We want a V-tail quadcopter for hobby pilots who carry a small camera and like a machine that turns like an aeroplane. It has two level rotors in front and two more on a raised V at the back. We sell through model shops, about 500 a year, so a dealer must be able to explain it, stock spares for it and change a motor with hand tools without opening the frame. Motors, propellers and radio gear should be types that dealers already carry.

It's a 400 mm class machine, measured between the front shafts. With propellers on, it has to fit a car boot space of 700 x 600 x 220 mm. Keep it under 1.1 kg with its battery. On top of that it carries a 150 g camera, on a 1/4-20 screw or a 20 mm strap, and full lift must then still be twice the weight. Customers own 11.1 V, 2.2 Ah packs, 40 x 22 x 105 mm, with XT60 sockets. Without the camera it should hover for 0.12 hours on 135 W. I want at least three times the turning moment of a flat quad with the same rotors. It flies in dry weather only. Landings will be clumsy: allow 150 N straight up into one foot, or 30 N sideways across it. If the radio drops out the motors must stop, and one plug must cut all power.

Everything except the electronics, motors and propellers should cost us under €60 a set, and I won't pay more than €2,000 for tooling. We have CNC routers, a mill, a lathe, a saw and some printers. Outside we use sheet-metal, moulding and die-cutting firms, an anodiser, a board assembler and the usual fastener and model-trade wholesalers.

# The design

**What the rotors must lift**

At the brief's limit the craft weighs 1.1 kg plus a 150 g camera, or 12.3 N. Twice that is 24.5 N of vertical thrust.

The front pair pulls straight up. The tail pair is tilted, so at 40 degrees each tail rotor gives cos 40 = 0.77 of its thrust as lift. A 9 x 4.7 inch propeller gives about 7.4 N at 8,500 rpm, so the total is 7.4 x (2 + 2 x 0.77) = 26.1 N. Thrust rises with the fourth power of diameter, so an 8 inch propeller at the same speed gives 16 N and fails. A 10 inch one needs 0.11 x (10/9)^5 = 0.19 N m, more than a small outrunner has.

**How steep the V, and which side the rotors go**

One tail rotor at full speed, with the other stopped, pushes sideways with 7.4 x sin 40 = 4.8 N. It acts about 166 mm behind the centre of mass and gives 0.79 N m of yaw. A flat quad has only propeller drag, 2 x 0.11 = 0.22 N m. At 25 degrees the V loses a third of that side force. At 55 degrees the blade tips reach 240 mm and break the height limit. I choose 40 degrees. No servo is needed; the flight board's mix lets the front pair correct the roll that comes with yaw.

The motors sit 128 mm up each arm and hang underneath. On top of the V their discs would cross the centre line by 18 mm and hit each other. Underneath, the inner tips clear the centre by 39 mm and the ground by about 42 mm.

The tail shafts stand 300 mm behind the front ones, so equal thrust balances at 130 mm. I estimate the centre of mass at 134 mm, or 121 mm with the camera. The flight board can trim that.

**A frame cut from one sheet**

A moulded frame is ruled out by the €2,000 tooling limit. Carbon tubes need clamps at every joint. Instead, 26 pieces of twelve kinds are routed from 1.5 mm sheet. A drawing change then costs only a new cutter path.

Two plates stand 13 mm apart on bought M3 hexagon standoffs. Over a 36 mm arm they have a second moment of about 5,700 mm⁴, against 81 mm⁴ for one 3 mm plate of the same weight. Webs on edge close the arms and boom into boxes. Their 10 mm tabs bite lightly at the round ends of 1.6 mm slots, so they stand up while the upper plate goes on. Slots are chamfered 0.4 mm on the entry side.

The sheet is phenolic laminate. G10 glass-epoxy is about three times as strong and twice as stiff, but a third heavier, dearer and harder on cutters. Thrust loads do not need it: at the leg slots the arm carries 7.4 x 129 / 14.5 = 66 N in each plate, under 2 MPa. Nor does 30 N across a foot, as long as the legs have no windows.

**Motors inside a cage**

Each motor stands on the far plate, inside three standoffs on a 38 mm circle, and its 28 mm bell passes through a 30 mm hole in the other plate. Mounted on the outer plate instead, the tail blades would hang 11 mm nearer the ground and the bells would be exposed.

The motors are 28 mm, 1,000 rpm/V outrunners on the common 16/19 mm M3 cross. The propeller needs 0.11 N m at full speed; the motor gives 0.09 N m steadily and 0.135 N m at peak. Full throttle is therefore for short bursts. There is no gearing. A clip takes the front rotors' pull, while the tail rotors push their bells onto the bearing next to them. Collet adapters hold the propellers, with left-hand threads on the clockwise shafts so that drag tightens every nut.

**Holding the tail**

One tail rotor at full thrust twists the root by 7.4 x 0.128 = 0.95 N m. Tabs alone would work loose there. Two V-shaped formers are screwed to an aluminium block of 32 x 14.5 x 13 mm, and the block to both frame plates, with eight M3 screws in all. At their narrowest, 9 mm at the root, the formers see 3.7 x 116 / 20 mm³ = 21 MPa.

Both rotors also push the V closed. A brace between the arms, 134 mm between screws, would carry at most 0.95 / 0.066 = 14 N in compression.

**Legs, battery and camera**

Four leg plates work in pairs under the front arms, and the boom webs run down into a twin tail skid. Each leg's shoulders rest on the lower plate. A foot load tries to pry the upper plate up, so standoffs between each pair hold it down near both ends of the legs' heads.

Legs and skid have no lightening windows, which would save only about 6 g in all. With 30 N across the foot, a 17 mm window at a leg's neck would leave 15 x 57 / 3.8 mm³ = 225 MPa beside it, against roughly 120 MPa for the laminate. An 11 mm hole halfway down would leave 15 x 27 / 3.04 mm³ = 133 MPa, and a window in the skid 15 x 48 / 5.0 mm³ = 144 MPa.

The pack hangs under the nose on a 3 mm EPDM pad, which keeps it off the 1.65 mm screw heads, with about 30 mm left under its strap. The pad is die-cut. The camera sits on a flat 36 x 32 mm seat at the deck's nose, with a 6.6 mm hole and two strap slots.

**Power and signals**

Four controllers at 15 A peak make 60 A. The pack can give 35 x 2.2 = 77 A, and an XT60 is rated at 60 A. It stands upright on the power board behind the deck and is pulled upward. Each 20 A controller has its own 25 A fuse.

Two controllers lie in the front arms under vents in the propeller wash, and two lie in the boom. Tail phase leads climb between the V's plates and are tied halfway. The flight board sits under the deck, and its signal leads loop through windows. The satellite receiver's lead runs inside the boom, away from the tail rotors.

**Building it and mending it**

Standoffs, legs, front motors, power board and controllers go on the open lower plate. The webs then stand in their slots. The tail is built aside and screwed in by its block, and the upper plate closes everything. Brace, flight board and deck follow, then battery and propellers.

For a motor change, the propeller and adapter come off, finger and thumb reach the bullet plugs through windows, and the motor leaves through the 30 mm hole. On the tail, a cable tie is cut first. A controller or a leg needs the upper plate off, which is slow.

**Check against the brief**

- Front shafts 400 mm apart: met.
- Boot space: met, at 629 x 529 x 190 mm over the blades.
- Mass: met by estimate, about 900 g without wiring and up to 1 kg with it; to be weighed.
- Camera of 150 g, screw or strap: met, with a 6.6 mm hole for the 6.35 mm screw and 22 mm slots for the strap.
- Lift with camera: not shown yet. To balance at 121 mm, the front pair's 14.8 N must be 60% of the lift, so level lift is 14.8 / 0.6 = 24.7 N, or 24.7 / 11.3 = 2.2 times the weight. At the 1.1 kg limit it is only 2.0, and the arms' drag in the wash is left out. Thrust must be measured on the arm; if it falls short, the pack has to move aft.
- Hover: 135 W for 0.12 h takes 16.2 of the pack's 24.4 Wh. The shafts need about 4 x 0.11 N m x 890 rad/s x (9.8 / 26.1)^1.5 = 90 W, so motors and controllers must reach 67% efficiency; to be tested.
- Turning moment: met by calculation, 0.79 / 0.22 = 3.6 times.
- Customers' pack and plug: met in size, as drawn for 40 x 22 x 105 mm and XT60. The pack's leads must be about 110 mm long, to be checked on customers' packs.
- Common motors, propellers and radio: met. The left-hand adapters and nuts are less common spares, so wholesalers must confirm supply. A list of frame spares for dealers is still to be made.
- Motor change with the frame closed: met.
- Dry weather: met; the open frame has no seals beyond the bearing shields.
- 150 N up into a foot: not shown. Buckling of the legs, at 75 N each, and bending of the upper plate beside their standoffs have to be worked out; then to be tested.
- 30 N across a foot: met by calculation. If the foot standoff gives no clamping, each leg sees 15 x 58 / 10.1 mm³ = 86 MPa at its neck, against roughly 120 MPa for the laminate. Each plate of the tail skid sees 15 x 58 / 15.8 mm³ = 55 MPa.
- Motors stop on radio loss: provided by receiver failsafe and firmware; to be tested.
- One plug cuts all power: met, by the XT60.
- €60 a set and €2,000 tooling: not costed; quotes for 500 sets a year are needed before release. Routed sheet, catalogue standoffs and one cutting die serve both.

Two weak spots remain open. The tail softens if its tabs wear; a vibration run must show whether they need glue. The brace needs tight screws, because it would buckle at about 6 N with free ends and may carry 14 N. It should become 3 mm thick, which holds eight times as much; to fit between the formers, it then needs standoffs cut to 11.5 mm, and 10 mm screws.

design.py (build123d, millimetres) builds the pieces and their assembly, and ends with product, the parts list, where each made piece names the folder of its shop programs. Its other words: bodies: what moves as one, the first standing still; joins: how the copies of a body hold; joints: a tree, each at 0 in the pose drawn; cables: drawn only; order: each copy with the way it comes from, and how far; show: about six seconds of the product at work; in_place: wound, tied or threaded where it sits; yearly: how many are made in a year; spec: the ratings, loads, sizes and flows of such a product; drives: what moves each axis; tools: tool points with their payload; balances: it walks, flies, swims or balances. Part 1 of 2:

FILE: design.py
"""V-tail quadcopter, 400 mm class: two level rotors in front, two inverted rotors under a raised V."""

import math

from build123d import *


# Sheet and its joints
T = 1.5  # every frame plate
GAP = 13  # between two plates: the standoffs' length
SLOT = T + 0.1  # set to the batch of sheet by the cutter's offset
TAB, TAB_CORNER = 10, 0.4
SLOT_END = 0.3  # a tab's corners reach this far into its slot's round ends and bite 0.02, so it stands firm and has no end play
SLOT_LEAD = 0.4  # chamfer on the side that the tabs enter
RELIEF = 1  # radius of the notch at a tab's root
M3, M3_PITCH, M3_CORE, M3_CLEAR = 3, 0.5, 2.5, 3.2

# Levels
Z_LOWER = 57
Z_FLOOR = Z_LOWER + T
Z_UPPER = Z_FLOOR + GAP
Z_ROOF = Z_UPPER + T
DECK_POST = 25
Z_DECK = Z_ROOF + DECK_POST

# Motor cage, the same at all four rotors; x runs inboard from the shaft
CAGE_R = 19
BELL_HOLE = 30
CLIP_HOLE = 8
MOUNT_NEAR, MOUNT_FAR = 16, 19  # the M3 cross of 28 mm outrunners
ARM_HALF = 18
POD = [(24, -ARM_HALF, 30), (-13, -22, 5), (-19, 0, 18), (-13, 22, 5), (24, ARM_HALF, 30)]

# Front arms; lengths run inboard from the shaft
SPAN, SWEEP = 400, 22
ARM_POST = 96
ARM_VENT, ARM_VENT_SIZE = 70, (32, 12)  # over the speed controller
ARM_WINDOW, ARM_WINDOW_SIZE = 36, (24, 20, 5)  # finger and thumb take the bullet plugs through both plates
WEB_OFF = 14
WEB_FROM, WEB_LENGTH, WEB_TABS = 12, 100, (14, 50, 86)
ROOT_WEB_FROM, ROOT_WEB_LENGTH = 149, 30
TWIN = (GAP + T) / 2  # half the spacing of two plates on one standoff

# Legs; x runs inboard from the foot
LEG_AT = 100
LEG_FOOT, LEG_NECK, LEG_HEAD = (-5, 6.5), (15, 43), (11, 47)
LEG_SCREW, LEG_EYE, LEG_EYE_D = (6, 12), (2, 4.5), 3
LEG_RAKE = 25
LEG_POSTS = (12, 50)  # between the twin legs, they hold the upper plate down on both corners of the head

# Body; y runs aft from the front shafts
NOSE_POST, SIDE_POST = (23, 55), (39, 96)
BOOM_POSTS = [(35, 148), (35, 226), (19, 275)]  # along both edges, they close the boom's box against twist
LOWER_NOSE, UPPER_NOSE = [(0, 32, 30), (27, 50, 10)], [(0, 46, 60), (27, 50, 10)]
FLANK = [(47, 90, 20), (41, 230, 30), (24, 281, 4)]
FLANK_WEB, FLANK_TAPER, FLANK_WEB_LENGTH = (42, 102), 2.5, 118
FLANK_WEB_TABS, FLANK_VENTS = (9, 59, 109), (84,)
TONGUE = 11  # half width of the upper plate inside the V
TAIL_END = 314
LOWER_BOOM = [(19, TAIL_END, 5)]
UPPER_BOOM = [(TONGUE, 283, 2), (TONGUE, TAIL_END, 5)]
BODY_WINDOW, BODY_WINDOW_SIZE = (21, 227), (19, 21, 5)  # at the tail motors' bullet plugs
BODY_VENT_SIZE = (34, 12)
SIGNAL_WINDOW, SIGNAL_WINDOW_SIZE = (29, 105), (8, 19, 2)
FUSE_WINDOW_Y, FUSE_WINDOW_SIZE = 135, (24, 29, 3)  # over the fuses and round the battery plug
LEAD_SLOT_Y, LEAD_SLOT_SIZE = 166, (12, 21, 2)  # the battery's socket and leads pass up through both plates

# Boom webs with the tail skid; x runs aft from the skid's foot
SKID_Y, BOOM_ENDS = 280, (-130, 11)
BOOM_LOWER_TABS, BOOM_UPPER_TABS = (-90, -52), (-90, -52, -16)
BOOM_WINDOWS, WEB_WINDOW_SIZE = (-110, -71), (20, 5)
SKID_NECK, SKID_FOOT, SKID_SCREW = (-36, 6), 12, (-3, 13)

# Tail; lengths run up the arm from the apex of the V
TAIL_Y = 300
DIHEDRAL, Z_VEE = 40, 67.5
TAIL_MOTOR, TAIL_POST = 128, 52
MOTOR_PLATE_FROM, GUARD_FROM = 18, 22
TAIL_WINDOW, TAIL_WINDOW_SIZE = 82, (34, 8)
FORMER_OFF = GAP / 2 + T  # room for a standoff and the brace between the two
FORMER_END, FORMER_FOOT = 104, 18
FORMER_UPPER_TABS, FORMER_LOWER_TABS = (35, 63), (35, 92)
EAR_AT, EAR_R = 94, 6
EAR_HIGH = T + EAR_R
TAIL_TIE = 75
TAIL_BLOCK = (32, 2 * FORMER_OFF - T, GAP)  # fills the room between the formers and between the frame plates
BLOCK_FORMER_X, BLOCK_PLATE_X = 12, 6.5  # its screws
BRACE_EYE, BRACE_END, BRACE_WAIST = 5.5, 9, 5.5

# Deck
SEAT_Y, SEAT_SIZE = 35, (36, 32)  # flat for a camera, ahead of the screw heads
SEAT_SLOT_X, SEAT_HOLE = 13.5, 6.6  # for a 20 mm strap, or a 1/4-20 tripod screw
DECK_OUTLINE = [(SEAT_SIZE[0] / 2, SEAT_Y - SEAT_SIZE[1] / 2, 4), (SEAT_SIZE[0] / 2, 48, 2), (27, 49, 6), (45, 96, 10), (38, 122, 10), (18, 131, 10)]
DECK_WINDOW_Y, DECK_WINDOW_SIZE = 74.5, (42, 29, 4)  # over the display, with a finger's room round each button
PLUG_WINDOW, PLUG_WINDOW_SIZE = (23.5, 103.5), (18, 21, 2)

# Standoffs and screws
POST_FLATS, POST_THREAD = 5, 6
STUD, STUD_NECK, STUD_NECK_D = 6, 0.75, 2.35
LEAD_IN = 0.3
HEAD_D, HEAD_H, HEAD_KEY = 5.7, 1.65, 2  # ISO 7380 M3
SCREW, MOTOR_SCREW, BRACE_SCREW, BOARD_SCREW = 6, 5, 8, 12  # lengths
M3_FLATS, M3_WASHER = 5.5, (3.2, 7, 0.5)  # ISO 7089
BOARD_NUT = 2 * M3  # a nylon thread's length
M5, M5_PITCH = 5, 0.8
M5_NUT, M5_WASHER = (8, 4.7), (5.3, 10, 1)  # ISO 4032, ISO 7089
HAND_MARK = 0.6  # notches in the corners of a left-hand nut

# Motor; heights from its foot
VOLTS, MOTOR_AMPS = 11.1, 15
MOTOR_D, MOTOR_H = 28, 27
SHAFT_D, SHAFT_TOP = 3.17, 44
BASE_FOOT_D, BASE_FLOOR, BASE_H = 24, 4, 5
TUBE_D, TUBE_BORE, TUBE_TOP = 10, 6.6, 20
BEARING_D, BEARING_W, BEARING_LOW = 8, 4, 1.5  # 3.175 x 8 x 4, shielded
RACE_IN, RACE_OUT, BALL_D, BALLS = 4.6, 6.6, 1.4, 7
CLIP_D, CLIP_GROOVE, CLIP_T = 6, 2.3, 0.6  # DIN 6799
STATOR_D, STATOR_H, STATOR_Z, TEETH = 22, 12, 6.5, 12
YOKE_D, TOOTH, SHOE = 12.4, 1.6, 0.8
COIL_W, COIL_END = 3.2, 1.6
MAGNETS, MAGNET_T, MAGNET_W, AIR_GAP = 14, 1.5, 4.4, 0.4
RING_Z, RING_TOP = 5.5, 19.5
RING_BORE = STATOR_D + 2 * (AIR_GAP + MAGNET_T)
DOME_FLAT, DOME_VENTS, DOME_VENT_D = 13, 6, 4.5
LEAD_ANGLE, LEAD_R, LEAD_H = 45, 12, 3  # where the phase leads leave the base

# Collet adapter and propeller
COLLET_Z, COLLET_LENGTH, STUD_TIP = 35.5, 20.5, 0.5
COLLET_D, COLLET_TAPER = 7.2, 5  # large end and length of the taper
COLLET_BORE, COLLET_DEPTH = 3.2, SHAFT_TOP - COLLET_Z  # slides on until the shaft bottoms
COLLET_SLIT, COLLET_SLIT_DEPTH, COLLET_THREAD = 0.5, 8, 9.5
CONE_RISE, CONE_H, CONE_D, CONE_TIP_D, CONE_RIM, CONE_BORE = 0.5, 5.5, 12.5, 9, 2, 5.2
PROP_D, PROP_PITCH = 9 * 25.4, 4.7 * 25.4
HUB_D, HUB_BELOW, HUB_ABOVE, HUB_BORE, HUB_DRAFT = 12.5, 2, 3.5, 5.05, 1
HUB_H = HUB_BELOW + HUB_ABOVE
HUB_Z = COLLET_Z + CONE_RISE + CONE_H
NUT_Z = HUB_Z + HUB_H + M5_WASHER[2]
BLADE_EDGE, BLADE_CAMBER = 0.25, 0.04  # thickness of the trailing edge, and camber over chord
BLADE_ROOT = 22  # the twist fades out inside this radius
# radius, chord, forward shift of the chord's middle, thickness
BLADE = [(3.5, 8, 0, 3.2), (10, 9.5, 0, 3), (19, 14.5, 0, 2.7), (31, 21.5, -0.5, 2.4), (45, 26, -1, 2.2), (60, 27, -1, 2),
         (75, 25, -1, 1.8), (89, 21, -0.5, 1.6), (101, 15.5, 0, 1.4), (109, 10.5, 0, 1.2), (PROP_D / 2, 4, 0, 1)]

# Battery
BATTERY, BATTERY_Y = (40, 105, 22), 88
BATTERY_R, WRAP, WRAP_LIP, CELLS, CELL_GAP = 3, 0.5, 2.5, 3, 0.7
CELL_PITCH = (BATTERY[2] - 2 * WRAP + CELL_GAP) / CELLS
PAD = (36, 88, 3)
PAD_SHOULDER, PAD_TAIL = 8, 10.5  # it narrows to pass between two screw heads
Z_BATTERY = Z_LOWER - PAD[2] - BATTERY[2]
STRAP_W, STRAP_T = 20, 1.5
STRAP_SLOT = (2.5, STRAP_W + 2)
XT60, XT60_POLES, XT60_PIN, XT60_ENTRY = (15.5, 16, 8), 7.2, 3.5, 7.5  # XT60 standard
XT60_CAP = 6  # the socket's sheath over its solder cups
TIE_W, TIE_T, TIE_HEAD = 2.5, 1, (3.6, 4.7, 5)
TIE_NOTCH = (4, 1.2)

# Boards
PCB, PCB_CORNER = 1.6, 3
PDB_SIZE, PDB_HOLES, PDB_Y, PDB_SPACER = 38.5, 30.5, 130, 3  # 30.5 mm stack pattern
PDB_PAD_X, PDB_PAD_YS, PDB_PAD_HOLE = 14, (-9, -3, 3, 9), 1.8
PDB_INLET, PDB_INLET_HOLE = (XT60_POLES / 2, 14), 3.8
PDB_SENSE, PDB_SENSE_HOLE = [(3.5, -8), (6.5, -8)], 1
FC_SIZE, FC_HOLES, FC_Y, FC_SPACER = 53, 45, 96, 12  # 45 mm stack pattern
PIN_PITCH, PIN, PIN_HOLE, PIN_BASE, PIN_LENGTH, PIN_TAIL = 2.54, 0.64, 1, 2.5, 6, 3  # 0.1 inch headers
HEADER_X, HEADER_ROWS = 19.5, [1.5 * PIN_PITCH * k for k in range(5)]
DISPLAY, DISPLAY_Y, DISPLAY_PINS_Y = (30, 17, 3), -10, -3
DISPLAY_PAD, DISPLAY_PAD_AT = (5, 3, PIN_BASE), (9, -17)
SERVO_PLUG, SERVO_GRIP = (7.7, 2.5, 14), 0.62  # its sockets pinch 0.64 pins
SENSE_SOCKET, SENSE_PITCH, SENSE_MOUTH, SENSE_PIN, SENSE_HOLE = (5.9, 7.6, 4.8), 2, 6.25, 0.5, 0.75  # JST PH, side entry
SENSE_PLUG, SENSE_ENTRY, SENSE_GRIP = (4.7, 6.85, 3.4), 4.85, 0.48  # its sockets pinch the pins
SENSE_AT = (5, FC_SIZE / 2 - SENSE_MOUTH)  # at the flight board's rear edge
Z_PDB = Z_FLOOR + PDB_SPACER
Z_FC = Z_ROOF + FC_SPACER

# Bought electronics
TAPE = (18, 20, 1)
ESC, ESC_SLEEVE = (45, 24, 9), 0.3
ESC_ARM, ESC_BODY = 66.5, (21.5, 195.5)
ESC_BOARD_END, ESC_LEADS, ESC_AXIS, ESC_SIGNAL = 13, 9, 4.9, (4, 7.7)
BULLET_D, BULLET_PIN, BULLET_SLEEVE, BULLET_PITCH = 3.5, 6, (4.6, 9), 5.5  # 3.5 mm bullets
RECEIVER, RECEIVER_Y, RECEIVER_POCKET, CHANNELS = (28, 28, 9), 116, 4, 5
SATELLITE, SATELLITE_AT = (26, 20, 6), 70
LAMP_D, LAMP_H, LAMP_AT, LAMP_LEAD_Y = 9, 8.5, (-55, 77), 64
AERIAL = 31  # a quarter wave at 2.4 GHz
MAIN_WIRE, POWER_WIRE, PHASE_WIRE, SERVO_WIRE = 3.4, 2.6, 1.8, 1.3  # 14, 16, 20 AWG, three-core
LAMP_WIRE, SENSE_WIRE, AERIAL_WIRE = 0.9, 0.9, 0.9

SIDES = (-1, 1)  # left and right, seen from in front
ON_BASE = (Align.CENTER, Align.CENTER, Align.MIN)
UNDER = (Align.CENTER, Align.CENTER, Align.MAX)
FLIP = Rot(180, 0, 0)


def sin(angle):
    return math.sin(math.radians(angle))


def cos(angle):
    return math.cos(math.radians(angle))


def on_arm(side, along, behind=0):
    """Plan position, measured inboard from a front shaft and aft of the arm's centre line."""
    return side * (SPAN / 2 - along * cos(SWEEP) + behind * sin(SWEEP)), along * sin(SWEEP) + behind * cos(SWEEP)


def arm_place(side, along=0, behind=0, z=0):
    """A place on a front arm, with x pointing inboard."""
    return Pos(*on_arm(side, along, behind), z) * Rot(0, 0, SWEEP if side < 0 else 180 - SWEEP)


def flank_place(side, along=0, z=0):
    """A place on a flank web, with x pointing aft."""
    x, y = FLANK_WEB
    return Pos(side * x, y, z) * Rot(0, 0, 90 + side * FLANK_TAPER) * Pos(along, 0)


def on_vee(side, along, above):
    """x and z of a point up a tail arm, above the face that its motor stands on."""
    return side * (along * cos(DIHEDRAL) - above * sin(DIHEDRAL)), Z_VEE + along * sin(DIHEDRAL) + above * cos(DIHEDRAL)


def vee_edge(x, above):
    """Height of a tail arm's edge at x."""
    return Z_VEE + (x * sin(DIHEDRAL) + above) / cos(DIHEDRAL)


def square(pitch, y=0):
    return [(a * pitch / 2, y + b * pitch / 2) for b in SIDES for a in SIDES]


def pair(x, y):
    return [(side * x, y) for side in SIDES]


CAGE = [(CAGE_R * cos(a), CAGE_R * sin(a)) for a in (0, 120, 240)]
MOUNT = [(MOUNT_NEAR / 2, 0), (0, MOUNT_FAR / 2), (-MOUNT_NEAR / 2, 0), (0, -MOUNT_FAR / 2)]
DECK_POSTS = pair(*NOSE_POST) + pair(*SIDE_POST)
FRAME_POSTS = [*(on_arm(s, x, y) for s in SIDES for x, y in CAGE),
               *(on_arm(s, ARM_POST) for s in SIDES), *(on_arm(s, LEG_AT + x) for s in SIDES for x in LEG_POSTS),
               *(place for post in BOOM_POSTS for place in pair(*post))]
TAIL_POSTS = CAGE + [(TAIL_MOTOR - TAIL_POST, 0)]
HEADERS = [(s * HEADER_X, y) for s in SIDES for y in HEADER_ROWS]
PDB_PADS = [(s * PDB_PAD_X, y) for s in SIDES for y in PDB_PAD_YS]
LEG_TAB = sum(LEG_HEAD) / 2
BRACE_X, BRACE_Z = on_vee(1, EAR_AT, EAR_HIGH)


# Sketches that several plates share

def outline(corners):
    """A face through corners (x, y), or (x, y, radius) where they are rounded."""
    with BuildSketch() as face:
        with BuildLine():
            Polyline(*[corner[:2] for corner in corners], close=True)
        make_face()
        for x, y, *radius in corners:
            if radius:
                fillet(face.vertices().sort_by_distance((x, y, 0))[0], radius[0])
    return face.sketch


def mirrored(corners):
    return [(-x, *rest) for x, *rest in corners]


def symmetric(half):
    return outline(half + mirrored([corner for corner in half if corner[0]])[::-1])


def add_reliefs(width):
    with Locations(*pair(width / 2 + RELIEF, 0)):
        Circle(RELIEF, mode=Mode.SUBTRACT)


def add_tabs(places):
    """Tabs on an edge, flush with the plate that they enter, rounded to lead in and relieved at the root."""
    with Locations(*places):
        RectangleRounded(TAB, 2 * T, TAB_CORNER)
        add_reliefs(TAB)


def cut_slots(places, length=TAB):
    with Locations(*places):
        SlotCenterToCenter(length - 2 * SLOT_END, SLOT, mode=Mode.SUBTRACT)


def cut_holes(places, d=M3_CLEAR):
    with Locations(*places):
        Circle(d / 2, mode=Mode.SUBTRACT)


def cut_windows(places, size):
    with Locations(*places):
        SlotOverall(*size, mode=Mode.SUBTRACT)


def cut_openings(places, size):
    with Locations(*places):
        RectangleRounded(*size, mode=Mode.SUBTRACT)


def slot_mouths(plate):
    """The edges of all tab slots on a plate's upper face."""
    wires = plate.faces().sort_by(Axis.Z)[-1].inner_wires()
    return [edge for wire in wires if any(math.isclose(arc.radius, SLOT / 2) for arc in wire.edges().filter_by(GeomType.CIRCLE)) for edge in wire.edges()]


def cut_motor_seats(places):
    """Slots that take the motor's cross either way round, and room for its clip."""
    with Locations(*places):
        Circle(CLIP_HOLE / 2, mode=Mode.SUBTRACT)
        with PolarLocations((MOUNT_NEAR + MOUNT_FAR) / 4, 4):
            SlotCenterToCenter((MOUNT_FAR - MOUNT_NEAR) / 2, M3_CLEAR, mode=Mode.SUBTRACT)


def boom_places(stations):
    return [Pos(s * TWIN, SKID_Y + x) * Rot(0, 0, 90) for s in SIDES for x in stations]


def frame_sketch(nose, boom):
    """Arms, body and boom in one, with what the lower and upper plates have in common."""
    with BuildSketch() as plate:
        add(symmetric(nose + [(*on_arm(1, along, behind), r) for along, behind, r in POD] + FLANK + boom))
        cut_holes(FRAME_POSTS + DECK_POSTS + pair(BLOCK_PLATE_X, TAIL_Y))
        cut_slots([arm_place(s, WEB_FROM + x, b * WEB_OFF) for s in SIDES for b in SIDES for x in WEB_TABS])
        cut_slots([arm_place(s, ROOT_WEB_FROM + ROOT_WEB_LENGTH / 2, b * WEB_OFF) for s in SIDES for b in SIDES])
        cut_slots([flank_place(s, along) for s in SIDES for along in FLANK_WEB_TABS])
        cut_openings([arm_place(s, ARM_WINDOW) for s in SIDES], ARM_WINDOW_SIZE)
        cut_openings([(0, LEAD_SLOT_Y)], LEAD_SLOT_SIZE)
        cut_openings(pair(*BODY_WINDOW), BODY_WINDOW_SIZE)
    return plate.sketch


def tail_sketch(start, tabs):
    """A tail plate; x runs inboard from the shaft."""
    root = TAIL_MOTOR - start
    with BuildSketch() as plate:
        add(outline(POD + [(root, ARM_HALF - 3, 4), (root, 3 - ARM_HALF, 4)]))
        cut_holes(TAIL_POSTS)
        cut_slots([(TAIL_MOTOR - along, b * FORMER_OFF) for along in tabs for b in SIDES])
    return plate.sketch


# Frame plates

def make_lower_plate():
    with BuildPart() as plate:
        with BuildSketch():
            add(frame_sketch(LOWER_NOSE, LOWER_BOOM))
            cut_motor_seats([arm_place(s) for s in SIDES])
            cut_holes(square(PDB_HOLES, PDB_Y))
            cut_slots([arm_place(s, LEG_AT + sum(LEG_NECK) / 2, b * TWIN) for s in SIDES for b in SIDES], LEG_NECK[1] - LEG_NECK[0] + 1.5)
            cut_slots(boom_places(BOOM_LOWER_TABS))
            cut_slots(boom_places([sum(SKID_NECK) / 2]), SKID_NECK[1] - SKID_NECK[0])
            cut_windows([Pos(s * (BATTERY[0] + STRAP_T) / 2, BATTERY_Y) * Rot(0, 0, 90) for s in SIDES], STRAP_SLOT[::-1])
        extrude(amount=T)
        chamfer(slot_mouths(plate), SLOT_LEAD)
    return plate.part


def make_upper_plate():
    """Lies face down, as it is routed."""
    with BuildPart() as plate:
        with BuildSketch():
            add(frame_sketch(UPPER_NOSE, UPPER_BOOM))
            cut_holes([on_arm(s, 0) for s in SIDES], BELL_HOLE)
            cut_holes(square(FC_HOLES, FC_Y))
            cut_slots([arm_place(s, LEG_AT + LEG_TAB, b * TWIN) for s in SIDES for b in SIDES])
            cut_slots(boom_places(BOOM_UPPER_TABS))
            cut_windows([arm_place(s, ARM_VENT) for s in SIDES], ARM_VENT_SIZE)
            cut_windows([Pos(*at) * Rot(0, 0, 90) for at in pair(*ESC_BODY)], BODY_VENT_SIZE)
            cut_openings(pair(*SIGNAL_WINDOW), SIGNAL_WINDOW_SIZE)
            cut_openings([(0, FUSE_WINDOW_Y)], FUSE_WINDOW_SIZE)
        extrude(amount=T)
        chamfer(slot_mouths(plate), SLOT_LEAD)
    return plate.part


def web(length, tabs, vents=()):
    with BuildPart() as strip:
        with BuildSketch():
            Rectangle(length, GAP, align=Align.MIN)
            add_tabs([(x, y) for x in tabs for y in (0, GAP)])
            for x in vents:
                cut_windows([(x, GAP / 2)], WEB_WINDOW_SIZE)
        extrude(amount=T)
    return strip.part


def make_arm_web():
    return web(WEB_LENGTH, WEB_TABS)


def make_root_web():
    return web(ROOT_WEB_LENGTH, [ROOT_WEB_LENGTH / 2])


def make_flank_web():
    return web(FLANK_WEB_LENGTH, FLANK_WEB_TABS, FLANK_VENTS)


def make_leg():
    (toe, heel), (outer, inner), (left, right) = LEG_FOOT, LEG_NECK, LEG_HEAD
    with BuildPart() as leg:
        with BuildSketch():
            add(outline([(toe, 0, 4), (heel, 0, 6), (inner, Z_FLOOR), (right, Z_FLOOR), (right, Z_UPPER),
                         (left, Z_UPPER), (left, Z_FLOOR), (outer, Z_FLOOR)]))
            cut_holes([(outer - RELIEF / 2, Z_FLOOR - RELIEF / 2), (inner + RELIEF / 2, Z_FLOOR - RELIEF / 2)], 2 * RELIEF)
            add_tabs([(LEG_TAB, Z_UPPER)])
            cut_holes([LEG_SCREW])
            cut_holes([LEG_EYE], LEG_EYE_D)
        extrude(amount=T)
    return leg.part


def make_boom_web():
    (front, rear), (fore, aft) = BOOM_ENDS, SKID_NECK
    with BuildPart() as side:
        with BuildSketch():
            add(outline([(front, Z_FLOOR), (fore, Z_FLOOR), (fore, Z_LOWER - 2, 4), (-SKID_FOOT / 2, 0, 5), (SKID_FOOT / 2, 0, 5),
                         (aft, Z_FLOOR), (rear, Z_FLOOR), (rear, Z_UPPER), (front, Z_UPPER)]))
            with Locations(((fore + aft) / 2, Z_FLOOR)):
                add_reliefs(aft - fore)
            add_tabs([(x, Z_FLOOR) for x in BOOM_LOWER_TABS] + [(x, Z_UPPER) for x in BOOM_UPPER_TABS])
            cut_windows([(x, Z_FLOOR + GAP / 2) for x in BOOM_WINDOWS], WEB_WINDOW_SIZE)
            cut_holes([SKID_SCREW])
        extrude(amount=T)
    return side.part


def make_tail_former():
    """The V that carries both tail arms, screwed to the tail block; the upper plate's tongue lies in its notch."""
    notch = TONGUE + 0.2

    def places(stations, above):
        return [Pos(*on_vee(s, along, above)) * Rot(0, 0, s * DIHEDRAL) for s in SIDES for along in stations]

    with BuildPart() as former:
        with BuildSketch():
            add(symmetric([(FORMER_FOOT, Z_FLOOR), (FORMER_FOOT, vee_edge(FORMER_FOOT, -GAP), 2), on_vee(1, FORMER_END, -GAP),
                           on_vee(1, FORMER_END, 0), (notch, vee_edge(notch, 0)), (notch, Z_UPPER)]))
            cut_holes(pair(notch - RELIEF, Z_UPPER), 2 * RELIEF)
            add_tabs(places(FORMER_UPPER_TABS, 0) + places(FORMER_LOWER_TABS, -GAP))
            with Locations(*places([EAR_AT], 0)):
                Rectangle(2 * EAR_R, 2 * EAR_HIGH)
                with Locations((0, EAR_HIGH)):
                    Circle(EAR_R)
                add_reliefs(2 * EAR_R)
            with Locations(*places([TAIL_TIE], 0), *places([TAIL_TIE], -GAP)):
                RectangleRounded(TIE_NOTCH[0] + 1, 2 * TIE_NOTCH[1], RELIEF, mode=Mode.SUBTRACT)
            cut_holes(pair(BRACE_X, BRACE_Z) + pair(BLOCK_FORMER_X, Z_FLOOR + GAP / 2))
        extrude(amount=T)
    return former.part


def make_tail_block():
    """Four screws clamp the formers to it, and four more the frame plates, so the tail's roll moment passes by friction, without play."""
    with BuildPart() as block:
        Box(*TAIL_BLOCK)
        for x, depth, turn in ((BLOCK_PLATE_X, TAIL_BLOCK[2], 0), (BLOCK_FORMER_X, TAIL_BLOCK[1], 90)):
            with Locations(Rot(turn, 0, 0), Rot(turn + 180, 0, 0)), Locations((0, 0, depth / 2)), Locations(*pair(x, 0)):
                CounterSinkHole(M3 / 2, M3 / 2 + LEAD_IN, POST_THREAD, 90)
                Hole(M3_CORE / 2, depth)
    return block.part


def make_tail_motor_plate():
    with BuildPart() as plate:
        with BuildSketch():
            add(tail_sketch(MOTOR_PLATE_FROM, FORMER_UPPER_TABS))
            cut_motor_seats([(0, 0)])
            cut_slots([(TAIL_MOTOR - EAR_AT, b * FORMER_OFF) for b in SIDES], 2 * EAR_R)
        extrude(amount=T)
        chamfer(slot_mouths(plate), SLOT_LEAD)
    return plate.part


def make_tail_guard_plate():
    with BuildPart() as plate:
        with BuildSketch():
            add(tail_sketch(GUARD_FROM, FORMER_LOWER_TABS))
            cut_holes([(0, 0)], BELL_HOLE)
            cut_windows([(TAIL_MOTOR - TAIL_WINDOW, 0)], TAIL_WINDOW_SIZE)
        extrude(amount=T)
        chamfer(slot_mouths(plate), SLOT_LEAD)
    return plate.part


def make_brace():
    """Takes the tail rotors' inward thrust."""
    neck = BRACE_X - math.sqrt(BRACE_EYE**2 - (BRACE_END / 2) ** 2)
    with BuildPart() as brace:
        with BuildSketch() as shape:
            with BuildLine():
                for s in SIDES:
                    ThreePointArc((-neck, s * BRACE_END / 2), (0, s * BRACE_WAIST / 2), (neck, s * BRACE_END / 2))
                    ThreePointArc((s * neck, -BRACE_END / 2), (s * (BRACE_X + BRACE_EYE), 0), (s * neck, BRACE_END / 2))
            make_face()
            fillet(shape.vertices(), 3)
            cut_holes(pair(BRACE_X, 0))
        extrude(amount=T)
    return brace.part


def make_deck():
    with BuildPart() as deck:
        with BuildSketch():
            add(symmetric(DECK_OUTLINE))
            cut_holes(DECK_POSTS)
            cut_openings([(0, DECK_WINDOW_Y)], DECK_WINDOW_SIZE)
            cut_openings(pair(*PLUG_WINDOW), PLUG_WINDOW_SIZE)
            cut_windows([Pos(*at) * Rot(0, 0, 90) for at in pair(SEAT_SLOT_X, SEAT_Y)], STRAP_SLOT[::-1])
            cut_holes([(0, SEAT_Y)], SEAT_HOLE)
        extrude(amount=T)
    return deck.part


PAD_HALF = [(PAD[0] / 2, -PAD[1] / 2, 4), (PAD[0] / 2, PAD_SHOULDER, 4), (PAD_TAIL, PAD_SHOULDER + 8, 4), (PAD_TAIL, PAD[1] / 2, 4)]
PAD_OUTLINE = PAD_HALF + mirrored(PAD_HALF)[::-1]


def make_battery_pad():
    with BuildPart() as pad:
        with BuildSketch():
            add(outline(PAD_OUTLINE))
        extrude(amount=PAD[2])
    return pad.part


# The bought propeller adapter

def section(corners):
    """Half a section (radius, height), standing in the plane that it is turned in."""
    return Plane.XZ * outline(corners)


def taper_d(height):
    """Diameter of the collet's taper at a height above its mouth."""
    return COLLET_D - (COLLET_D - M5) * height / COLLET_TAPER


def make_collet():
    """The nut runs down by hand and, at 1.2 N m, draws the slit taper into the cone; the four jaws then hold the shaft to five times the peak torque."""
    with BuildPart() as collet:
        revolve(section([(0, 0), (COLLET_D / 2, 0), (M5 / 2, COLLET_TAPER), (M5 / 2, COLLET_LENGTH), (0, COLLET_LENGTH)]), Axis.Z)
        chamfer(collet.edges().sort_by(Axis.Z)[-1], STUD_TIP)
        with Locations(FLIP):
            CounterSinkHole(COLLET_BORE / 2, COLLET_BORE / 2 + LEAD_IN, COLLET_DEPTH, 90)
        for turn in (0, 90):
            Box(2 * COLLET_D, COLLET_SLIT, COLLET_SLIT_DEPTH, rotation=(0, 0, turn), align=ON_BASE, mode=Mode.SUBTRACT)
    return collet.part


CONE_THROAT = (COLLET_D - CONE_BORE) / (COLLET_D - M5) * COLLET_TAPER - CONE_RISE


def make_collet_lh():
    """For the shafts that turn clockwise: only its thread's hand differs."""
    return make_collet()


def make_cone():
    with BuildPart() as cone:
        revolve(section([(taper_d(CONE_RISE) / 2, 0), (CONE_TIP_D / 2, 0), (CONE_D / 2, CONE_H - CONE_RIM), (CONE_D / 2, CONE_H),
                         (CONE_BORE / 2, CONE_H), (CONE_BORE / 2, CONE_THROAT)]), Axis.Z)
        chamfer(cone.edges().group_by(Axis.Z)[-1].sort_by(SortBy.RADIUS)[-1], LEAD_IN)
    return cone.part


# The bought propellers

def blade_slope(radius):
    """Rise of the blade's chord line."""
    return PROP_PITCH / (2 * math.pi) * radius / (radius**2 + BLADE_ROOT**2)


def aerofoil(radius, chord, shift, thickness):
    """A cambered section with a round nose, thickest three tenths behind it, and a thin trailing edge."""
    def point(back, half, face):
        y = shift + chord * (0.5 - back)
        camber = BLADE_CAMBER * chord * (4 * back * (1 - back) - 0.5)
        return radius, y, y * blade_slope(radius) + camber + face * (half * (thickness - BLADE_EDGE * back) + BLADE_EDGE * back) / 2

    form = [(0.015, 0.35), (0.06, 0.64), (0.15, 0.89), (0.3, 1), (0.5, 0.88), (0.75, 0.52), (1, 0)]
    points = [point(*row, 1) for row in form[::-1]] + [point(0, 0, 0)] + [point(*row, -1) for row in form]
    with BuildLine() as foil:
        Spline(*points)
        Line(points[-1], points[0])
    return Face(foil.wire())


def make_propeller_ccw():
    """Turns anticlockwise seen from its suction side, +z."""
    sections = [aerofoil(*row) for row in BLADE]
    with BuildPart() as propeller:
        blade = loft(sections)
        add(blade.rotate(Axis.Z, 180))
        for height in (HUB_ABOVE, -HUB_BELOW):
            with BuildSketch():
                Circle(HUB_D / 2)
            extrude(amount=height, taper=HUB_DRAFT)
        Hole(HUB_BORE / 2)
    return propeller.part


def make_propeller_cw():
    with BuildPart() as propeller:
        add(mirror(make_propeller_ccw(), Plane.XZ, mode=Mode.PRIVATE))
    return propeller.part


# Circuit boards

def pin_row(count):
    return [((k - (count - 1) / 2) * PIN_PITCH, 0) for k in range(count)]


def make_flight_board():
    with BuildPart() as board:
        with BuildSketch():
            RectangleRounded(FC_SIZE, FC_SIZE, PCB_CORNER)
            cut_holes(square(FC_HOLES))
            with Locations(*HEADERS):
                cut_holes(pin_row(3), PIN_HOLE)
            with Locations((0, DISPLAY_PINS_Y)):
                cut_holes(pin_row(4), PIN_HOLE)
            with Locations(SENSE_AT):
                cut_holes(pair(SENSE_PITCH / 2, 0), SENSE_HOLE)
        extrude(amount=PCB)
    return board.part


def make_power_board():
    with BuildPart() as board:
        with BuildSketch():
            RectangleRounded(PDB_SIZE, PDB_SIZE, PCB_CORNER)
            cut_holes(square(PDB_HOLES))
            cut_holes(PDB_PADS, PDB_PAD_HOLE)
            cut_holes(pair(*PDB_INLET), PDB_INLET_HOLE)
            cut_holes(PDB_SENSE, PDB_SENSE_HOLE)
        extrude(amount=PCB)
    return board.part


# The bought motor, part by part

def tube(bore, outside, height, z=0):
    with BuildPart() as ring:
        with BuildSketch(Plane.XY.offset(z)):
            Circle(outside / 2)
            Circle(bore / 2, mode=Mode.SUBTRACT)
        extrude(amount=height)
    return ring.part


def make_motor_base():
    seat, low, high = BEARING_D / 2, BEARING_LOW + BEARING_W, TUBE_TOP - BEARING_W
    with BuildPart() as base:
        revolve(section([(seat, 0), (BASE_FOOT_D / 2, 0), (MOTOR_D / 2, BASE_FLOOR), (MOTOR_D / 2, BASE_H), (RING_BORE / 2, BASE_H),
                         (BASE_FOOT_D / 2, BASE_FLOOR), (TUBE_D / 2, BASE_FLOOR), (TUBE_D / 2, TUBE_TOP), (seat, TUBE_TOP), (seat, high),
                         (TUBE_BORE / 2, high), (TUBE_BORE / 2, low), (seat, low)]), Axis.Z)
        with Locations(*MOUNT):
            Hole(M3 / 2)
        with PolarLocations(MOUNT_FAR / 2 - 1, 3, LEAD_ANGLE + 90, 270):
            Hole(DOME_VENT_D / 2)
        with PolarLocations(LEAD_R, 1, LEAD_ANGLE):
            Box(4, 7.5, 2 * BASE_H, align=(Align.MIN, Align.CENTER, Align.CENTER), mode=Mode.SUBTRACT)  # outlet for the leads
    return base.part


def make_motor_stator():
    with BuildPart() as stack:
        with BuildSketch(Plane.XY.offset(STATOR_Z)):
            Circle(STATOR_D / 2)
            Circle(STATOR_D / 2 - SHOE, mode=Mode.SUBTRACT)
            with PolarLocations(STATOR_D / 2, TEETH, 180 / TEETH):
                Rectangle(4 * SHOE, TOOTH, mode=Mode.SUBTRACT)
            with PolarLocations(0, TEETH):
                Rectangle((STATOR_D - SHOE) / 2, TOOTH, align=(Align.MIN, Align.CENTER))
            Circle(YOKE_D / 2)
            Circle(TUBE_D / 2, mode=Mode.SUBTRACT)
        extrude(amount=STATOR_H)
    return stack.part


def make_motor_winding():
    """Twelve coils and the ring of wire that links them."""
    inner, outer = YOKE_D / 2 + 0.1, STATOR_D / 2 - SHOE - 0.2
    with BuildPart() as winding:
        for k in range(TEETH):
            with BuildSketch(Plane.YZ.rotated((0, 0, k * 360 / TEETH)).offset(inner)):
                with Locations((0, STATOR_Z + STATOR_H / 2)):
                    RectangleRounded(COIL_W, STATOR_H + 2 * COIL_END, 1.2)
                    Rectangle(TOOTH, STATOR_H, mode=Mode.SUBTRACT)
            extrude(amount=outer - inner)
        add(tube(YOKE_D - 1, YOKE_D + 2, 0.8, STATOR_Z - COIL_END + 0.4))
    return winding.part


def make_motor_bell():
    rim, bore, spigot = MOTOR_D / 2, RING_BORE / 2, STATOR_Z + STATOR_H
    with BuildPart() as bell:
        revolve(section([(SHAFT_D / 2, TUBE_TOP), (RACE_IN / 2, TUBE_TOP), (4, TUBE_TOP + 1.5), (4, MOTOR_H - 2), (7, MOTOR_H - 2), (bore - 1, RING_TOP + 1),
                         (bore - 1, spigot), (bore, spigot), (bore, RING_TOP), (rim, RING_TOP), (rim - 3.5, MOTOR_H - 2.5, 12), (DOME_FLAT / 2, MOTOR_H, 4),
                         (SHAFT_D / 2, MOTOR_H)]), Axis.Z)
        with PolarLocations(9, DOME_VENTS):
            Hole(DOME_VENT_D / 2)
    return bell.part


def make_motor_ring():
    return tube(RING_BORE, MOTOR_D, RING_TOP - RING_Z, RING_Z)


def make_motor_magnet():
    with BuildPart() as magnet:
        add(tube(RING_BORE - 2 * MAGNET_T, RING_BORE, STATOR_H, STATOR_Z))
        Box(MOTOR_D, MAGNET_W, 2 * MOTOR_H, align=(Align.MIN, Align.CENTER, Align.CENTER), mode=Mode.INTERSECT)
    return magnet.part


def make_motor_shaft():
    with BuildPart() as shaft:
        Cylinder(SHAFT_D / 2, SHAFT_TOP, align=ON_BASE)
        chamfer(shaft.edges().filter_by(GeomType.CIRCLE), LEAD_IN)
        add(tube(CLIP_GROOVE, CLIP_D, CLIP_T, BEARING_LOW - CLIP_T), mode=Mode.SUBTRACT)
    return shaft.part


def make_motor_clip():
    with BuildPart() as clip:
        add(tube(CLIP_GROOVE, CLIP_D, CLIP_T, BEARING_LOW - CLIP_T))
        Box(CLIP_D, 2, CLIP_D, align=(Align.MIN, Align.CENTER, Align.CENTER), mode=Mode.SUBTRACT)
    return clip.part


def make_bearing_inner_ring():
    with BuildPart() as ring:
        add(tube(SHAFT_D, RACE_IN, BEARING_W))
        with Locations((0, 0, BEARING_W / 2)), PolarLocations((RACE_IN + RACE_OUT) / 4, BALLS):
            Sphere(BALL_D / 2)
    return ring.part


def make_bearing_outer_ring():
    with BuildPart() as ring:
        add(tube(RACE_OUT, BEARING_D, BEARING_W))
        for z in (0.2, BEARING_W - 0.4):
            add(tube(RACE_IN + 0.1, RACE_OUT, 0.2, z))  # shield
        with Locations((0, 0, BEARING_W / 2)):
            Torus((RACE_IN + RACE_OUT) / 4, BALL_D / 2 + 0.02, mode=Mode.SUBTRACT)
    return ring.part


# Bought electrics

BULLETS = [-BULLET_PITCH, 0, BULLET_PITCH]


def make_controller_board():
    """Power stage under its heat spreader, three bullet sockets at -x and the input capacitor at +x."""
    length, width, height = ESC
    top = ESC_AXIS - POWER_WIRE / 2
    with BuildPart() as board:
        with Locations((0, 0, top)):
            Box(2 * ESC_BOARD_END + 6, width - 1.5, 1.2, align=UNDER)
            with GridLocations(7, 8, 3, 2):
                Box(5, 6, 3, align=ON_BASE)  # transistors on their pad
        with Locations((0, 0, height - ESC_SLEEVE)):
            Box(2 * ESC_BOARD_END - 2, width - 7, height - ESC_SLEEVE - top - 3, align=UNDER)
        with Locations((0, 0, ESC_SLEEVE)), GridLocations(12, 0, 2, 1):
            Box(7, 7, top - ESC_SLEEVE - 1, align=ON_BASE)  # processor and regulator
        with Locations((ESC_BOARD_END + 5.5, 0, 3.6)):
            Cylinder(3.15, 12, rotation=(90, 0, 0))
        with BuildSketch(Plane.YZ.offset(-length / 2)):
            with Locations(*[(y, ESC_AXIS) for y in BULLETS]):
                Circle(BULLET_SLEEVE[0] / 2)
        extrude(amount=BULLET_SLEEVE[1])
        with BuildSketch(Plane.YZ.offset(-length / 2)):
            with Locations(*[(y, ESC_AXIS) for y in BULLETS]):
                Circle(BULLET_D / 2)
        extrude(amount=BULLET_PIN + 0.3, mode=Mode.SUBTRACT)
    return board.part


def make_controller_sleeve():
    length, width, height = ESC
    with BuildPart() as sleeve:
        with BuildSketch(Plane.YZ), Locations((0, height / 2)):
            RectangleRounded(width, height, 2.5)
            RectangleRounded(width - 2 * ESC_SLEEVE, height - 2 * ESC_SLEEVE, 2.5 - ESC_SLEEVE, mode=Mode.SUBTRACT)
        extrude(amount=length / 2, both=True)
    return sleeve.part


def make_bullet_plug():
    with BuildPart() as plug:
        Cylinder(BULLET_SLEEVE[0] / 2, BULLET_SLEEVE[1], align=ON_BASE)
        Cylinder(BULLET_D / 2, BULLET_PIN, align=UNDER)
        chamfer([plug.edges().sort_by(Axis.Z)[k] for k in (0, -1)], 0.6)
    return plug.part


def make_foam_tape():
    with BuildPart() as tape:
        Box(*TAPE, align=ON_BASE)
    return tape.part


def make_battery_cell():
    with BuildPart() as cell:
        Box(BATTERY[0] - 2 * WRAP, BATTERY[1] - 2 * WRAP, CELL_PITCH - CELL_GAP, align=ON_BASE)
        fillet(cell.edges(), BATTERY_R - WRAP)
    return cell.part


def make_battery_wrap():
    """Shrink sleeve, drawn in over the cells' front edges, with the balance plug tucked against its rear end."""
    width, length, height = BATTERY
    with BuildPart() as wrap:
        with BuildSketch(Plane.XZ), Locations((0, height / 2)):
            RectangleRounded(width, height, BATTERY_R)
        extrude(amount=length / 2, both=True)
        with BuildSketch(Plane.XZ), Locations((0, height / 2)):
            RectangleRounded(width - 2 * WRAP, height - 2 * WRAP, BATTERY_R - WRAP)
        extrude(amount=length / 2 - WRAP, both=True, mode=Mode.SUBTRACT)
        with BuildSketch(Plane.XZ), Locations((0, height / 2)):
            RectangleRounded(width - 2 * WRAP_LIP, height - 2 * WRAP_LIP, WRAP)
        extrude(amount=length / 2, mode=Mode.SUBTRACT)
        with Locations((12, length / 2, height / 2 + 3)):
            Box(12.4, 7.5, 5.7, align=(Align.CENTER, Align.MIN, Align.CENTER))  # JST XH, four poles
    return wrap.part


def make_battery_strap():
    """A loop round battery, pad and lower plate; its end is folded back on the left."""
    half, top = BATTERY[0] / 2, Z_FLOOR - Z_BATTERY

    def loop(out):
        return symmetric([(half + out, -out, BATTERY_R + out), (half + out, top + out, 0.3 + out)])

    with BuildPart() as strap:
        with BuildSketch(Plane.XZ):
            add(loop(STRAP_T))
            add(outline([(-half - 1, 4), (-half - 9, 11, 2), (-half - 6, 19, 1), (-half - 1, 14)]))
            add(loop(0), mode=Mode.SUBTRACT)
        extrude(amount=STRAP_W / 2, both=True)
    return strap.part


def xt60_face(inset):
    """The keyed outline of an XT60, with one end bevelled."""
    x, z = XT60[0] / 2 - inset, XT60[2] / 2 - inset
    return outline([(-x, -z), (x - 2, -z), (x, 2 - z), (x, z - 2), (x - 2, z), (-x, z)])


def make_xt60_plug():
    """Stands upright on the power board, whose screws take the pull of unplugging."""
    with BuildPart() as plug:
        extrude(xt60_face(0), XT60[1], dir=(0, 0, 1))
        extrude(Pos(0, 0, XT60[1]) * xt60_face(0.9), XT60_ENTRY, dir=(0, 0, -1), mode=Mode.SUBTRACT)
        with Locations((0, 0, -PIN_TAIL)), Locations(*pair(XT60_POLES / 2, 0)):
            Cylinder(XT60_PIN / 2, PIN_TAIL + XT60[1] - 1, align=ON_BASE)
    return plug.part


def make_xt60_socket():
    with BuildPart() as socket:
        extrude(xt60_face(0), XT60[1] - XT60_ENTRY + XT60_CAP, dir=(0, 0, 1))
        extrude(xt60_face(1), XT60_ENTRY - 0.2, dir=(0, 0, -1))
        with Locations(*pair(XT60_POLES / 2, 0)):
            Cylinder(XT60_PIN / 2, XT60_ENTRY, align=UNDER, mode=Mode.SUBTRACT)
    return socket.part


def make_lead_tie():
    """Drawn tight round a former and its three leads, with its head at +x."""
    width, height = T + PHASE_WIRE + 0.2, GAP - 2 * TIE_NOTCH[1]
    with BuildPart() as tie:
        with BuildSketch(Plane.XZ):
            RectangleRounded(width + 2 * TIE_T, height + 2 * TIE_T, TIE_T)
            Rectangle(width, height, mode=Mode.SUBTRACT)
        extrude(amount=TIE_W / 2, both=True)
        with BuildSketch(Plane.YZ.offset(width / 2)), Locations((0, -1.5)):
            RectangleRounded(*TIE_HEAD[1:], TIE_T)
        extrude(amount=TIE_HEAD[0])
    return tie.part


def make_sense_socket():
    """Its origin is the middle of its two pins, on the flight board; its mouth looks along +y."""
    width, length, height = SENSE_SOCKET
    floor = Plane.XZ.offset(SENSE_ENTRY - SENSE_MOUTH)
    with BuildPart() as socket:
        with Locations((0, SENSE_MOUTH - length / 2)):
            Box(width, length, height, align=ON_BASE)
        with Locations(*pair(SENSE_PITCH / 2, 0)):
            Box(SENSE_PIN, SENSE_PIN, PIN_TAIL, align=UNDER)
        with BuildSketch(floor), Locations((0, height / 2)):
            Rectangle(SENSE_PLUG[0] + 0.1, SENSE_PLUG[2] + 0.1)
            with Locations((0, height / 2)):
                Rectangle(SENSE_PITCH + 0.1, height)  # keyway
        extrude(amount=-SENSE_ENTRY, mode=Mode.SUBTRACT)
        with BuildSketch(floor), Locations(*pair(SENSE_PITCH / 2, height / 2)):
            Rectangle(SENSE_PIN, SENSE_PIN)
        extrude(amount=1.5 - SENSE_ENTRY)
    return socket.part


def make_sense_plug():
    width, length, height = SENSE_PLUG
    with BuildPart() as plug:
        with BuildSketch(Plane.XZ):
            Rectangle(width, height)
            Rectangle(SENSE_PITCH, SENSE_SOCKET[2] / 2, align=(Align.CENTER, Align.MIN))  # key
        extrude(amount=-length)
        with BuildSketch(Plane.XZ.offset(-length)):
            Rectangle(SENSE_SOCKET[0], height + 1)  # finger rim
        extrude(amount=1)
        with BuildSketch(Plane.XZ), Locations(*pair(SENSE_PITCH / 2, 0)):
            Rectangle(SENSE_GRIP, SENSE_GRIP)
        extrude(amount=1 - SENSE_ENTRY, mode=Mode.SUBTRACT)
    return plug.part


def make_pin_header():
    with BuildPart() as header:
        Box(3 * PIN_PITCH, PIN_PITCH, PIN_BASE, align=ON_BASE)
        with Locations((0, 0, -PIN_TAIL)), Locations(*pin_row(3)):
            Box(PIN, PIN, PIN_TAIL + PIN_BASE + PIN_LENGTH, align=ON_BASE)
    return header.part


def make_servo_plug():
    with BuildPart() as plug:
        Box(*SERVO_PLUG, align=ON_BASE)
        chamfer(plug.edges().filter_by(Axis.Z).group_by(Axis.Y)[0], 0.5)  # key
        with Locations(*pin_row(3)):
            Box(SERVO_GRIP, SERVO_GRIP, PIN_LENGTH + 0.5, align=ON_BASE, mode=Mode.SUBTRACT)
    return plug.part


def make_display():
    """Its origin is the middle of its four pins, on the flight board."""
    with BuildPart() as display:
        Box(4 * PIN_PITCH, PIN_PITCH, PIN_BASE, align=ON_BASE)
        with Locations(*pin_row(4)):
            Box(PIN, PIN, PIN_TAIL, align=UNDER)
        with Locations((0, DISPLAY_Y - DISPLAY_PINS_Y, PIN_BASE)):
            Box(*DISPLAY, align=ON_BASE)
            with Locations((0, -1, DISPLAY[2])):
                Box(DISPLAY[0] - 4, DISPLAY[1] - 6, 0.3, align=UNDER, mode=Mode.SUBTRACT)
    return display.part


def make_display_pad():
    """Props the display's free edge, next to the buttons."""
    with BuildPart() as pad:
        Box(*DISPLAY_PAD, align=ON_BASE)
    return pad.part


def make_receiver():
    """Its channel pins face forward out of a pocket."""
    width, length, height = RECEIVER
    with BuildPart() as case:
        Box(width, length, height, align=ON_BASE)
        fillet(case.edges().filter_by(Axis.Z), 2)
        fillet(case.edges().group_by(Axis.Z)[-1], 1)
        with BuildSketch(Plane.XZ.offset(length / 2 - RECEIVER_POCKET)), Locations((0, height / 2)):
            Rectangle(CHANNELS * PIN_PITCH + 0.4, SERVO_PLUG[0] + 0.3)
        extrude(amount=RECEIVER_POCKET, mode=Mode.SUBTRACT)
        with BuildSketch(Plane.XZ.offset(length / 2 - RECEIVER_POCKET)), Locations((0, height / 2)), GridLocations(PIN_PITCH, PIN_PITCH, CHANNELS, 3):
            Rectangle(PIN, PIN)
        extrude(amount=PIN_LENGTH)
    return case.part


def make_satellite():
    with BuildPart() as case:
        Box(*SATELLITE, align=ON_BASE)
        fillet(case.edges().filter_by(Axis.Z), 2)
        fillet(case.edges().group_by(Axis.Z)[-1], 1)
        with Locations((SATELLITE[0] / 2 - 3, 0, SATELLITE[2] / 2)):
            Cylinder(2, SATELLITE[1] + 6, rotation=(90, 0, 0))  # the aerials' sleeves
    return case.part


def make_lamp():
    with BuildPart() as lamp:
        Cylinder(LAMP_D / 2, 3, align=ON_BASE)
        Cylinder(LAMP_D / 2 - 0.5, LAMP_H, align=ON_BASE)
        fillet(lamp.edges().sort_by(Axis.Z)[-1], LAMP_D / 2 - 1)
    return lamp.part


# Standard fasteners

def button_screw(length):
    with BuildPart() as screw:
        with BuildSketch(Plane.XZ):
            with BuildLine():
                Polyline((1.15, HEAD_H), (0, HEAD_H), (0, -length), (M3 / 2 - LEAD_IN, -length), (M3 / 2, LEAD_IN - length), (M3 / 2, 0), (HEAD_D / 2, 0), (HEAD_D / 2, 0.25))
                RadiusArc((HEAD_D / 2, 0.25), (1.15, HEAD_H), -M3)
            make_face()
        revolve(axis=Axis.Z)
        with BuildSketch(Plane.XY.offset(HEAD_H)):
            RegularPolygon(HEAD_KEY / 2, 6, major_radius=False)
        extrude(amount=-1.1, mode=Mode.SUBTRACT)
    return screw.part

def hexagon(flats, height, bore=0):
    """Hexagon bar with its corners turned off at both ends."""
    with BuildPart() as bar:
        Cylinder(0.59 * flats, height, align=ON_BASE)
        chamfer(bar.edges().filter_by(GeomType.CIRCLE), 0.08 * flats)
        with BuildSketch():
            RegularPolygon(flats / 2, 6, major_radius=False)
        extrude(amount=height, mode=Mode.INTERSECT)
        if bore:
            Hole(bore / 2)
    return bar.part


def make_standoff():
    return hexagon(POST_FLATS, GAP, M3)


def make_deck_post():
    """Its stud passes through the upper plate into the standoff below."""
    with BuildPart() as post:
        add(hexagon(POST_FLATS, DECK_POST))
        Cylinder(STUD_NECK_D / 2, STUD_NECK, align=UNDER)
        with Locations((0, 0, -STUD_NECK)):
            Cylinder(M3 / 2, STUD - STUD_NECK, align=UNDER)
        chamfer(post.edges().sort_by(Axis.Z)[0], LEAD_IN)
        with Locations((0, 0, DECK_POST)):
            CounterSinkHole(M3 / 2, M3 / 2 + LEAD_IN, POST_THREAD, 90)
    return post.part


def make_screw():
    return button_screw(SCREW)


def make_motor_screw():
    return button_screw(MOTOR_SCREW)


def make_brace_screw():
    return button_screw(BRACE_SCREW)


def make_board_screw():
    return button_screw(BOARD_SCREW)


def make_board_nut():
    return hexagon(M3_FLATS, BOARD_NUT, M3)


def make_brace_washer():
    return tube(*M3_WASHER)


def make_propeller_nut():
    """Free running, as nothing holds the collet until the nut seats; the propeller's drag tightens it."""
    return hexagon(*M5_NUT, M5)


def make_propeller_nut_lh():
    """For the shafts that turn clockwise."""
    flats, height = M5_NUT
    with BuildPart() as nut:
        add(make_propeller_nut())
        add(tube(flats + HAND_MARK / 2, 2 * flats, HAND_MARK, (height - HAND_MARK) / 2), mode=Mode.SUBTRACT)
    return nut.part


def make_propeller_washer():
    return tube(*M5_WASHER)


def make_board_standoff():
    return hexagon(M3_FLATS, FC_SPACER, M3)


def make_board_spacer():
    return tube(M3_CLEAR, 6, PDB_SPACER)


# Where everything stands

UPRIGHT = Rot(90, 0, 0) * Pos(0, 0, -T / 2)  # stands a plate on its edge, centred on its line
VEE = [Pos(0, TAIL_Y, Z_VEE) * Rot(0, 0, 90 - 90 * s) * Rot(0, -DIHEDRAL, 0) for s in SIDES]
# Front left, front right, rear left, rear right: x inboard, z along the shaft
PODS = [arm_place(s, z=Z_FLOOR) for s in SIDES] + [vee * Pos(TAIL_MOTOR, 0, 0) * Rot(0, 180, 0) for vee in VEE]
ROTORS = ["front left", "front right", "rear left", "rear right"]
SPIN = (-1, 1, -1, 1)  # about each shaft, seen from its free end; the clockwise ones have left-hand threads
RIGHT_HAND, LEFT_HAND = ([pod for pod, turn in zip(PODS, SPIN) if turn == hand] for hand in (1, -1))
MOTORS = [pod * Rot(0, 0, turn) for pod, turn in zip(PODS, (0, 0, 0, -90))]  # both tail motors' leads leave forward
HUBS = [pod * Pos(0, 0, HUB_Z + HUB_BELOW) * Rot(0, 0, s * SWEEP) for pod, s in zip(PODS, SIDES)]
HUBS += [pod * Pos(0, 0, HUB_Z + HUB_ABOVE) * FLIP for pod in PODS[2:]]  # suction face toward the motor
BEARINGS = [motor * Pos(0, 0, z) for motor in MOTORS for z in (BEARING_LOW, TUBE_TOP - BEARING_W)]
ESCS = [arm_place(s, ESC_ARM, z=Z_FLOOR + TAPE[2]) for s in SIDES] + [Pos(*at, Z_FLOOR + TAPE[2]) * Rot(0, 0, -90) for at in pair(*ESC_BODY)]
RECEIVER_PLACE = Pos(0, RECEIVER_Y, Z_DECK + T + TAPE[2])
SATELLITE_PLACE = VEE[0] * Pos(SATELLITE_AT, 0, T + TAPE[2]) * Rot(0, 0, 180)
XT60_PLACE = Pos(0, PDB_Y + PDB_INLET[1], Z_PDB + PCB)
SENSE_PLACE = Pos(0, FC_Y, Z_FC + PCB) * Pos(*SENSE_AT)
SENSE_PLUG_PLACE = SENSE_PLACE * Pos(0, SENSE_MOUTH - SENSE_ENTRY, SENSE_SOCKET[2] / 2)
BLOCK_PLACE = Pos(0, TAIL_Y, Z_FLOOR + GAP / 2)
Z_PLUGS = Z_FC + PCB + PIN_BASE
AFT = Rot(-90, 0, 0)
BRACE_Y = TAIL_Y - FORMER_OFF + T

STANDOFFS = {
    "frame": [Pos(x, y, Z_FLOOR) for x, y in FRAME_POSTS],
    "deck": [Pos(x, y, Z_FLOOR) for x, y in DECK_POSTS],
    **{f"tail {s}": [pod * Pos(x, y) for x, y in TAIL_POSTS] for s, pod in zip(SIDES, PODS[2:])},
    **{f"leg {s}": [arm_place(s, LEG_AT + LEG_SCREW[0], z=LEG_SCREW[1]) * AFT * Pos(0, 0, -GAP / 2)] for s in SIDES},
    "skid": [Pos(-GAP / 2, SKID_Y, 0) * Pos(0, *SKID_SCREW) * Rot(0, 90, 0)],
    "brace": [Pos(x, BRACE_Y + T / 2, z) * AFT for x, z in pair(BRACE_X, BRACE_Z)],
}
SCREWS = {
    **{f"{key} foot": [post * Pos(0, 0, -T) * FLIP for post in posts] for key, posts in STANDOFFS.items() if key != "brace"},
    **{f"{key} head": [post * Pos(0, 0, GAP + T) for post in posts] for key, posts in STANDOFFS.items() if key != "deck"},
    **{key: [BLOCK_PLACE * Rot(turn, 0, 0) * Pos(x, y, depth / 2 + T) for x, y in pair(spacing, 0)] for key, turn, spacing, depth in (
        ("block top", 0, BLOCK_PLATE_X, GAP), ("block front", 90, BLOCK_FORMER_X, TAIL_BLOCK[1]),
        ("block bottom", 180, BLOCK_PLATE_X, GAP), ("block rear", 270, BLOCK_FORMER_X, TAIL_BLOCK[1]))},
    "board foot": [Pos(x, y, Z_UPPER) * FLIP for x, y in square(FC_HOLES, FC_Y)],
    "board head": [Pos(x, y, Z_FC + PCB) for x, y in square(FC_HOLES, FC_Y)],
    "deck head": [Pos(x, y, Z_DECK + T) for x, y in DECK_POSTS],
}
BRACE_WASHERS = [post * Pos(0, 0, -2 * T) * FLIP for post in STANDOFFS["brace"]]

if __name__ == "__main__":
    arm_web, root_web, flank_web, boom_web = make_arm_web(), make_root_web(), make_flank_web(), make_boom_web()
    leg, former = make_leg(), make_tail_former()
    motor_plate, guard_plate, standoff, deck_post = make_tail_motor_plate(), make_tail_guard_plate(), make_standoff(), make_deck_post()
    base, stator, winding, bell, ring = make_motor_base(), make_motor_stator(), make_motor_winding(), make_motor_bell(), make_motor_ring()
    magnet, shaft, clip, inner_ring, outer_ring = make_motor_magnet(), make_motor_shaft(), make_motor_clip(), make_bearing_inner_ring(), make_bearing_outer_ring()
    collet, cone, clockwise, anticlockwise = make_collet(), make_cone(), make_propeller_cw(), make_propeller_ccw()
    controller, sleeve, bullet, tape, cell = make_controller_board(), make_controller_sleeve(), make_bullet_plug(), make_foam_tape(), make_battery_cell()
    header, servo_plug, lead_tie, board_standoff, board_spacer = make_pin_header(), make_servo_plug(), make_lead_tie(), make_board_standoff(), make_board_spacer()
    display_pad, collet_lh, nut_lh = make_display_pad(), make_collet_lh(), make_propeller_nut_lh()
    screw, motor_screw, brace_screw, board_screw = make_screw(), make_motor_screw(), make_brace_screw(), make_board_screw()
    board_nut, brace_washer, nut, washer = make_board_nut(), make_brace_washer(), make_propeller_nut(), make_propeller_washer()
    assembly = Compound(children=[
        Pos(0, 0, Z_LOWER) * make_lower_plate(),  # Lower plate-1
        Pos(0, 0, Z_ROOF) * Rot(0, 180, 0) * make_upper_plate(),  # Upper plate-1
        *[arm_place(s, WEB_FROM, b * WEB_OFF, Z_FLOOR) * UPRIGHT * arm_web for s in SIDES for b in SIDES],  # Arm web
        *[arm_place(s, ROOT_WEB_FROM, b * WEB_OFF, Z_FLOOR) * UPRIGHT * root_web for s in SIDES for b in SIDES],  # Root web
        *[flank_place(s, z=Z_FLOOR) * UPRIGHT * flank_web for s in SIDES],  # Flank web
        *[arm_place(s, LEG_AT, b * TWIN) * UPRIGHT * leg for s in SIDES for b in SIDES],  # Leg
        *[Pos(s * TWIN, SKID_Y) * Rot(0, 0, 90) * UPRIGHT * boom_web for s in SIDES],  # Boom web
        *[Pos(0, TAIL_Y + b * FORMER_OFF) * UPRIGHT * former for b in SIDES],  # Tail former
        BLOCK_PLACE * make_tail_block(),  # Tail block-1
        *[pod * Pos(0, 0, -T) * motor_plate for pod in PODS[2:]],  # Tail motor plate
        *[pod * Pos(0, 0, GAP + T) * FLIP * guard_plate for pod in PODS[2:]],  # Tail guard plate
        Pos(0, BRACE_Y, BRACE_Z) * UPRIGHT * make_brace(),  # Brace-1
        Pos(0, 0, Z_DECK) * make_deck(),  # Deck-1
        *[place * standoff for places in STANDOFFS.values() for place in places],  # Standoff
        *[Pos(x, y, Z_ROOF) * deck_post for x, y in DECK_POSTS],  # Deck post
        *[place * screw for places in SCREWS.values() for place in places],  # Screw
        *[place * brace_washer for place in BRACE_WASHERS],  # Brace washer
        *[place * Pos(0, 0, M3_WASHER[2]) * brace_screw for place in BRACE_WASHERS],  # Brace screw
        *[motor * base for motor in MOTORS],  # Motor base
        *[motor * stator for motor in MOTORS],  # Motor stator
        *[motor * winding for motor in MOTORS],  # Motor winding
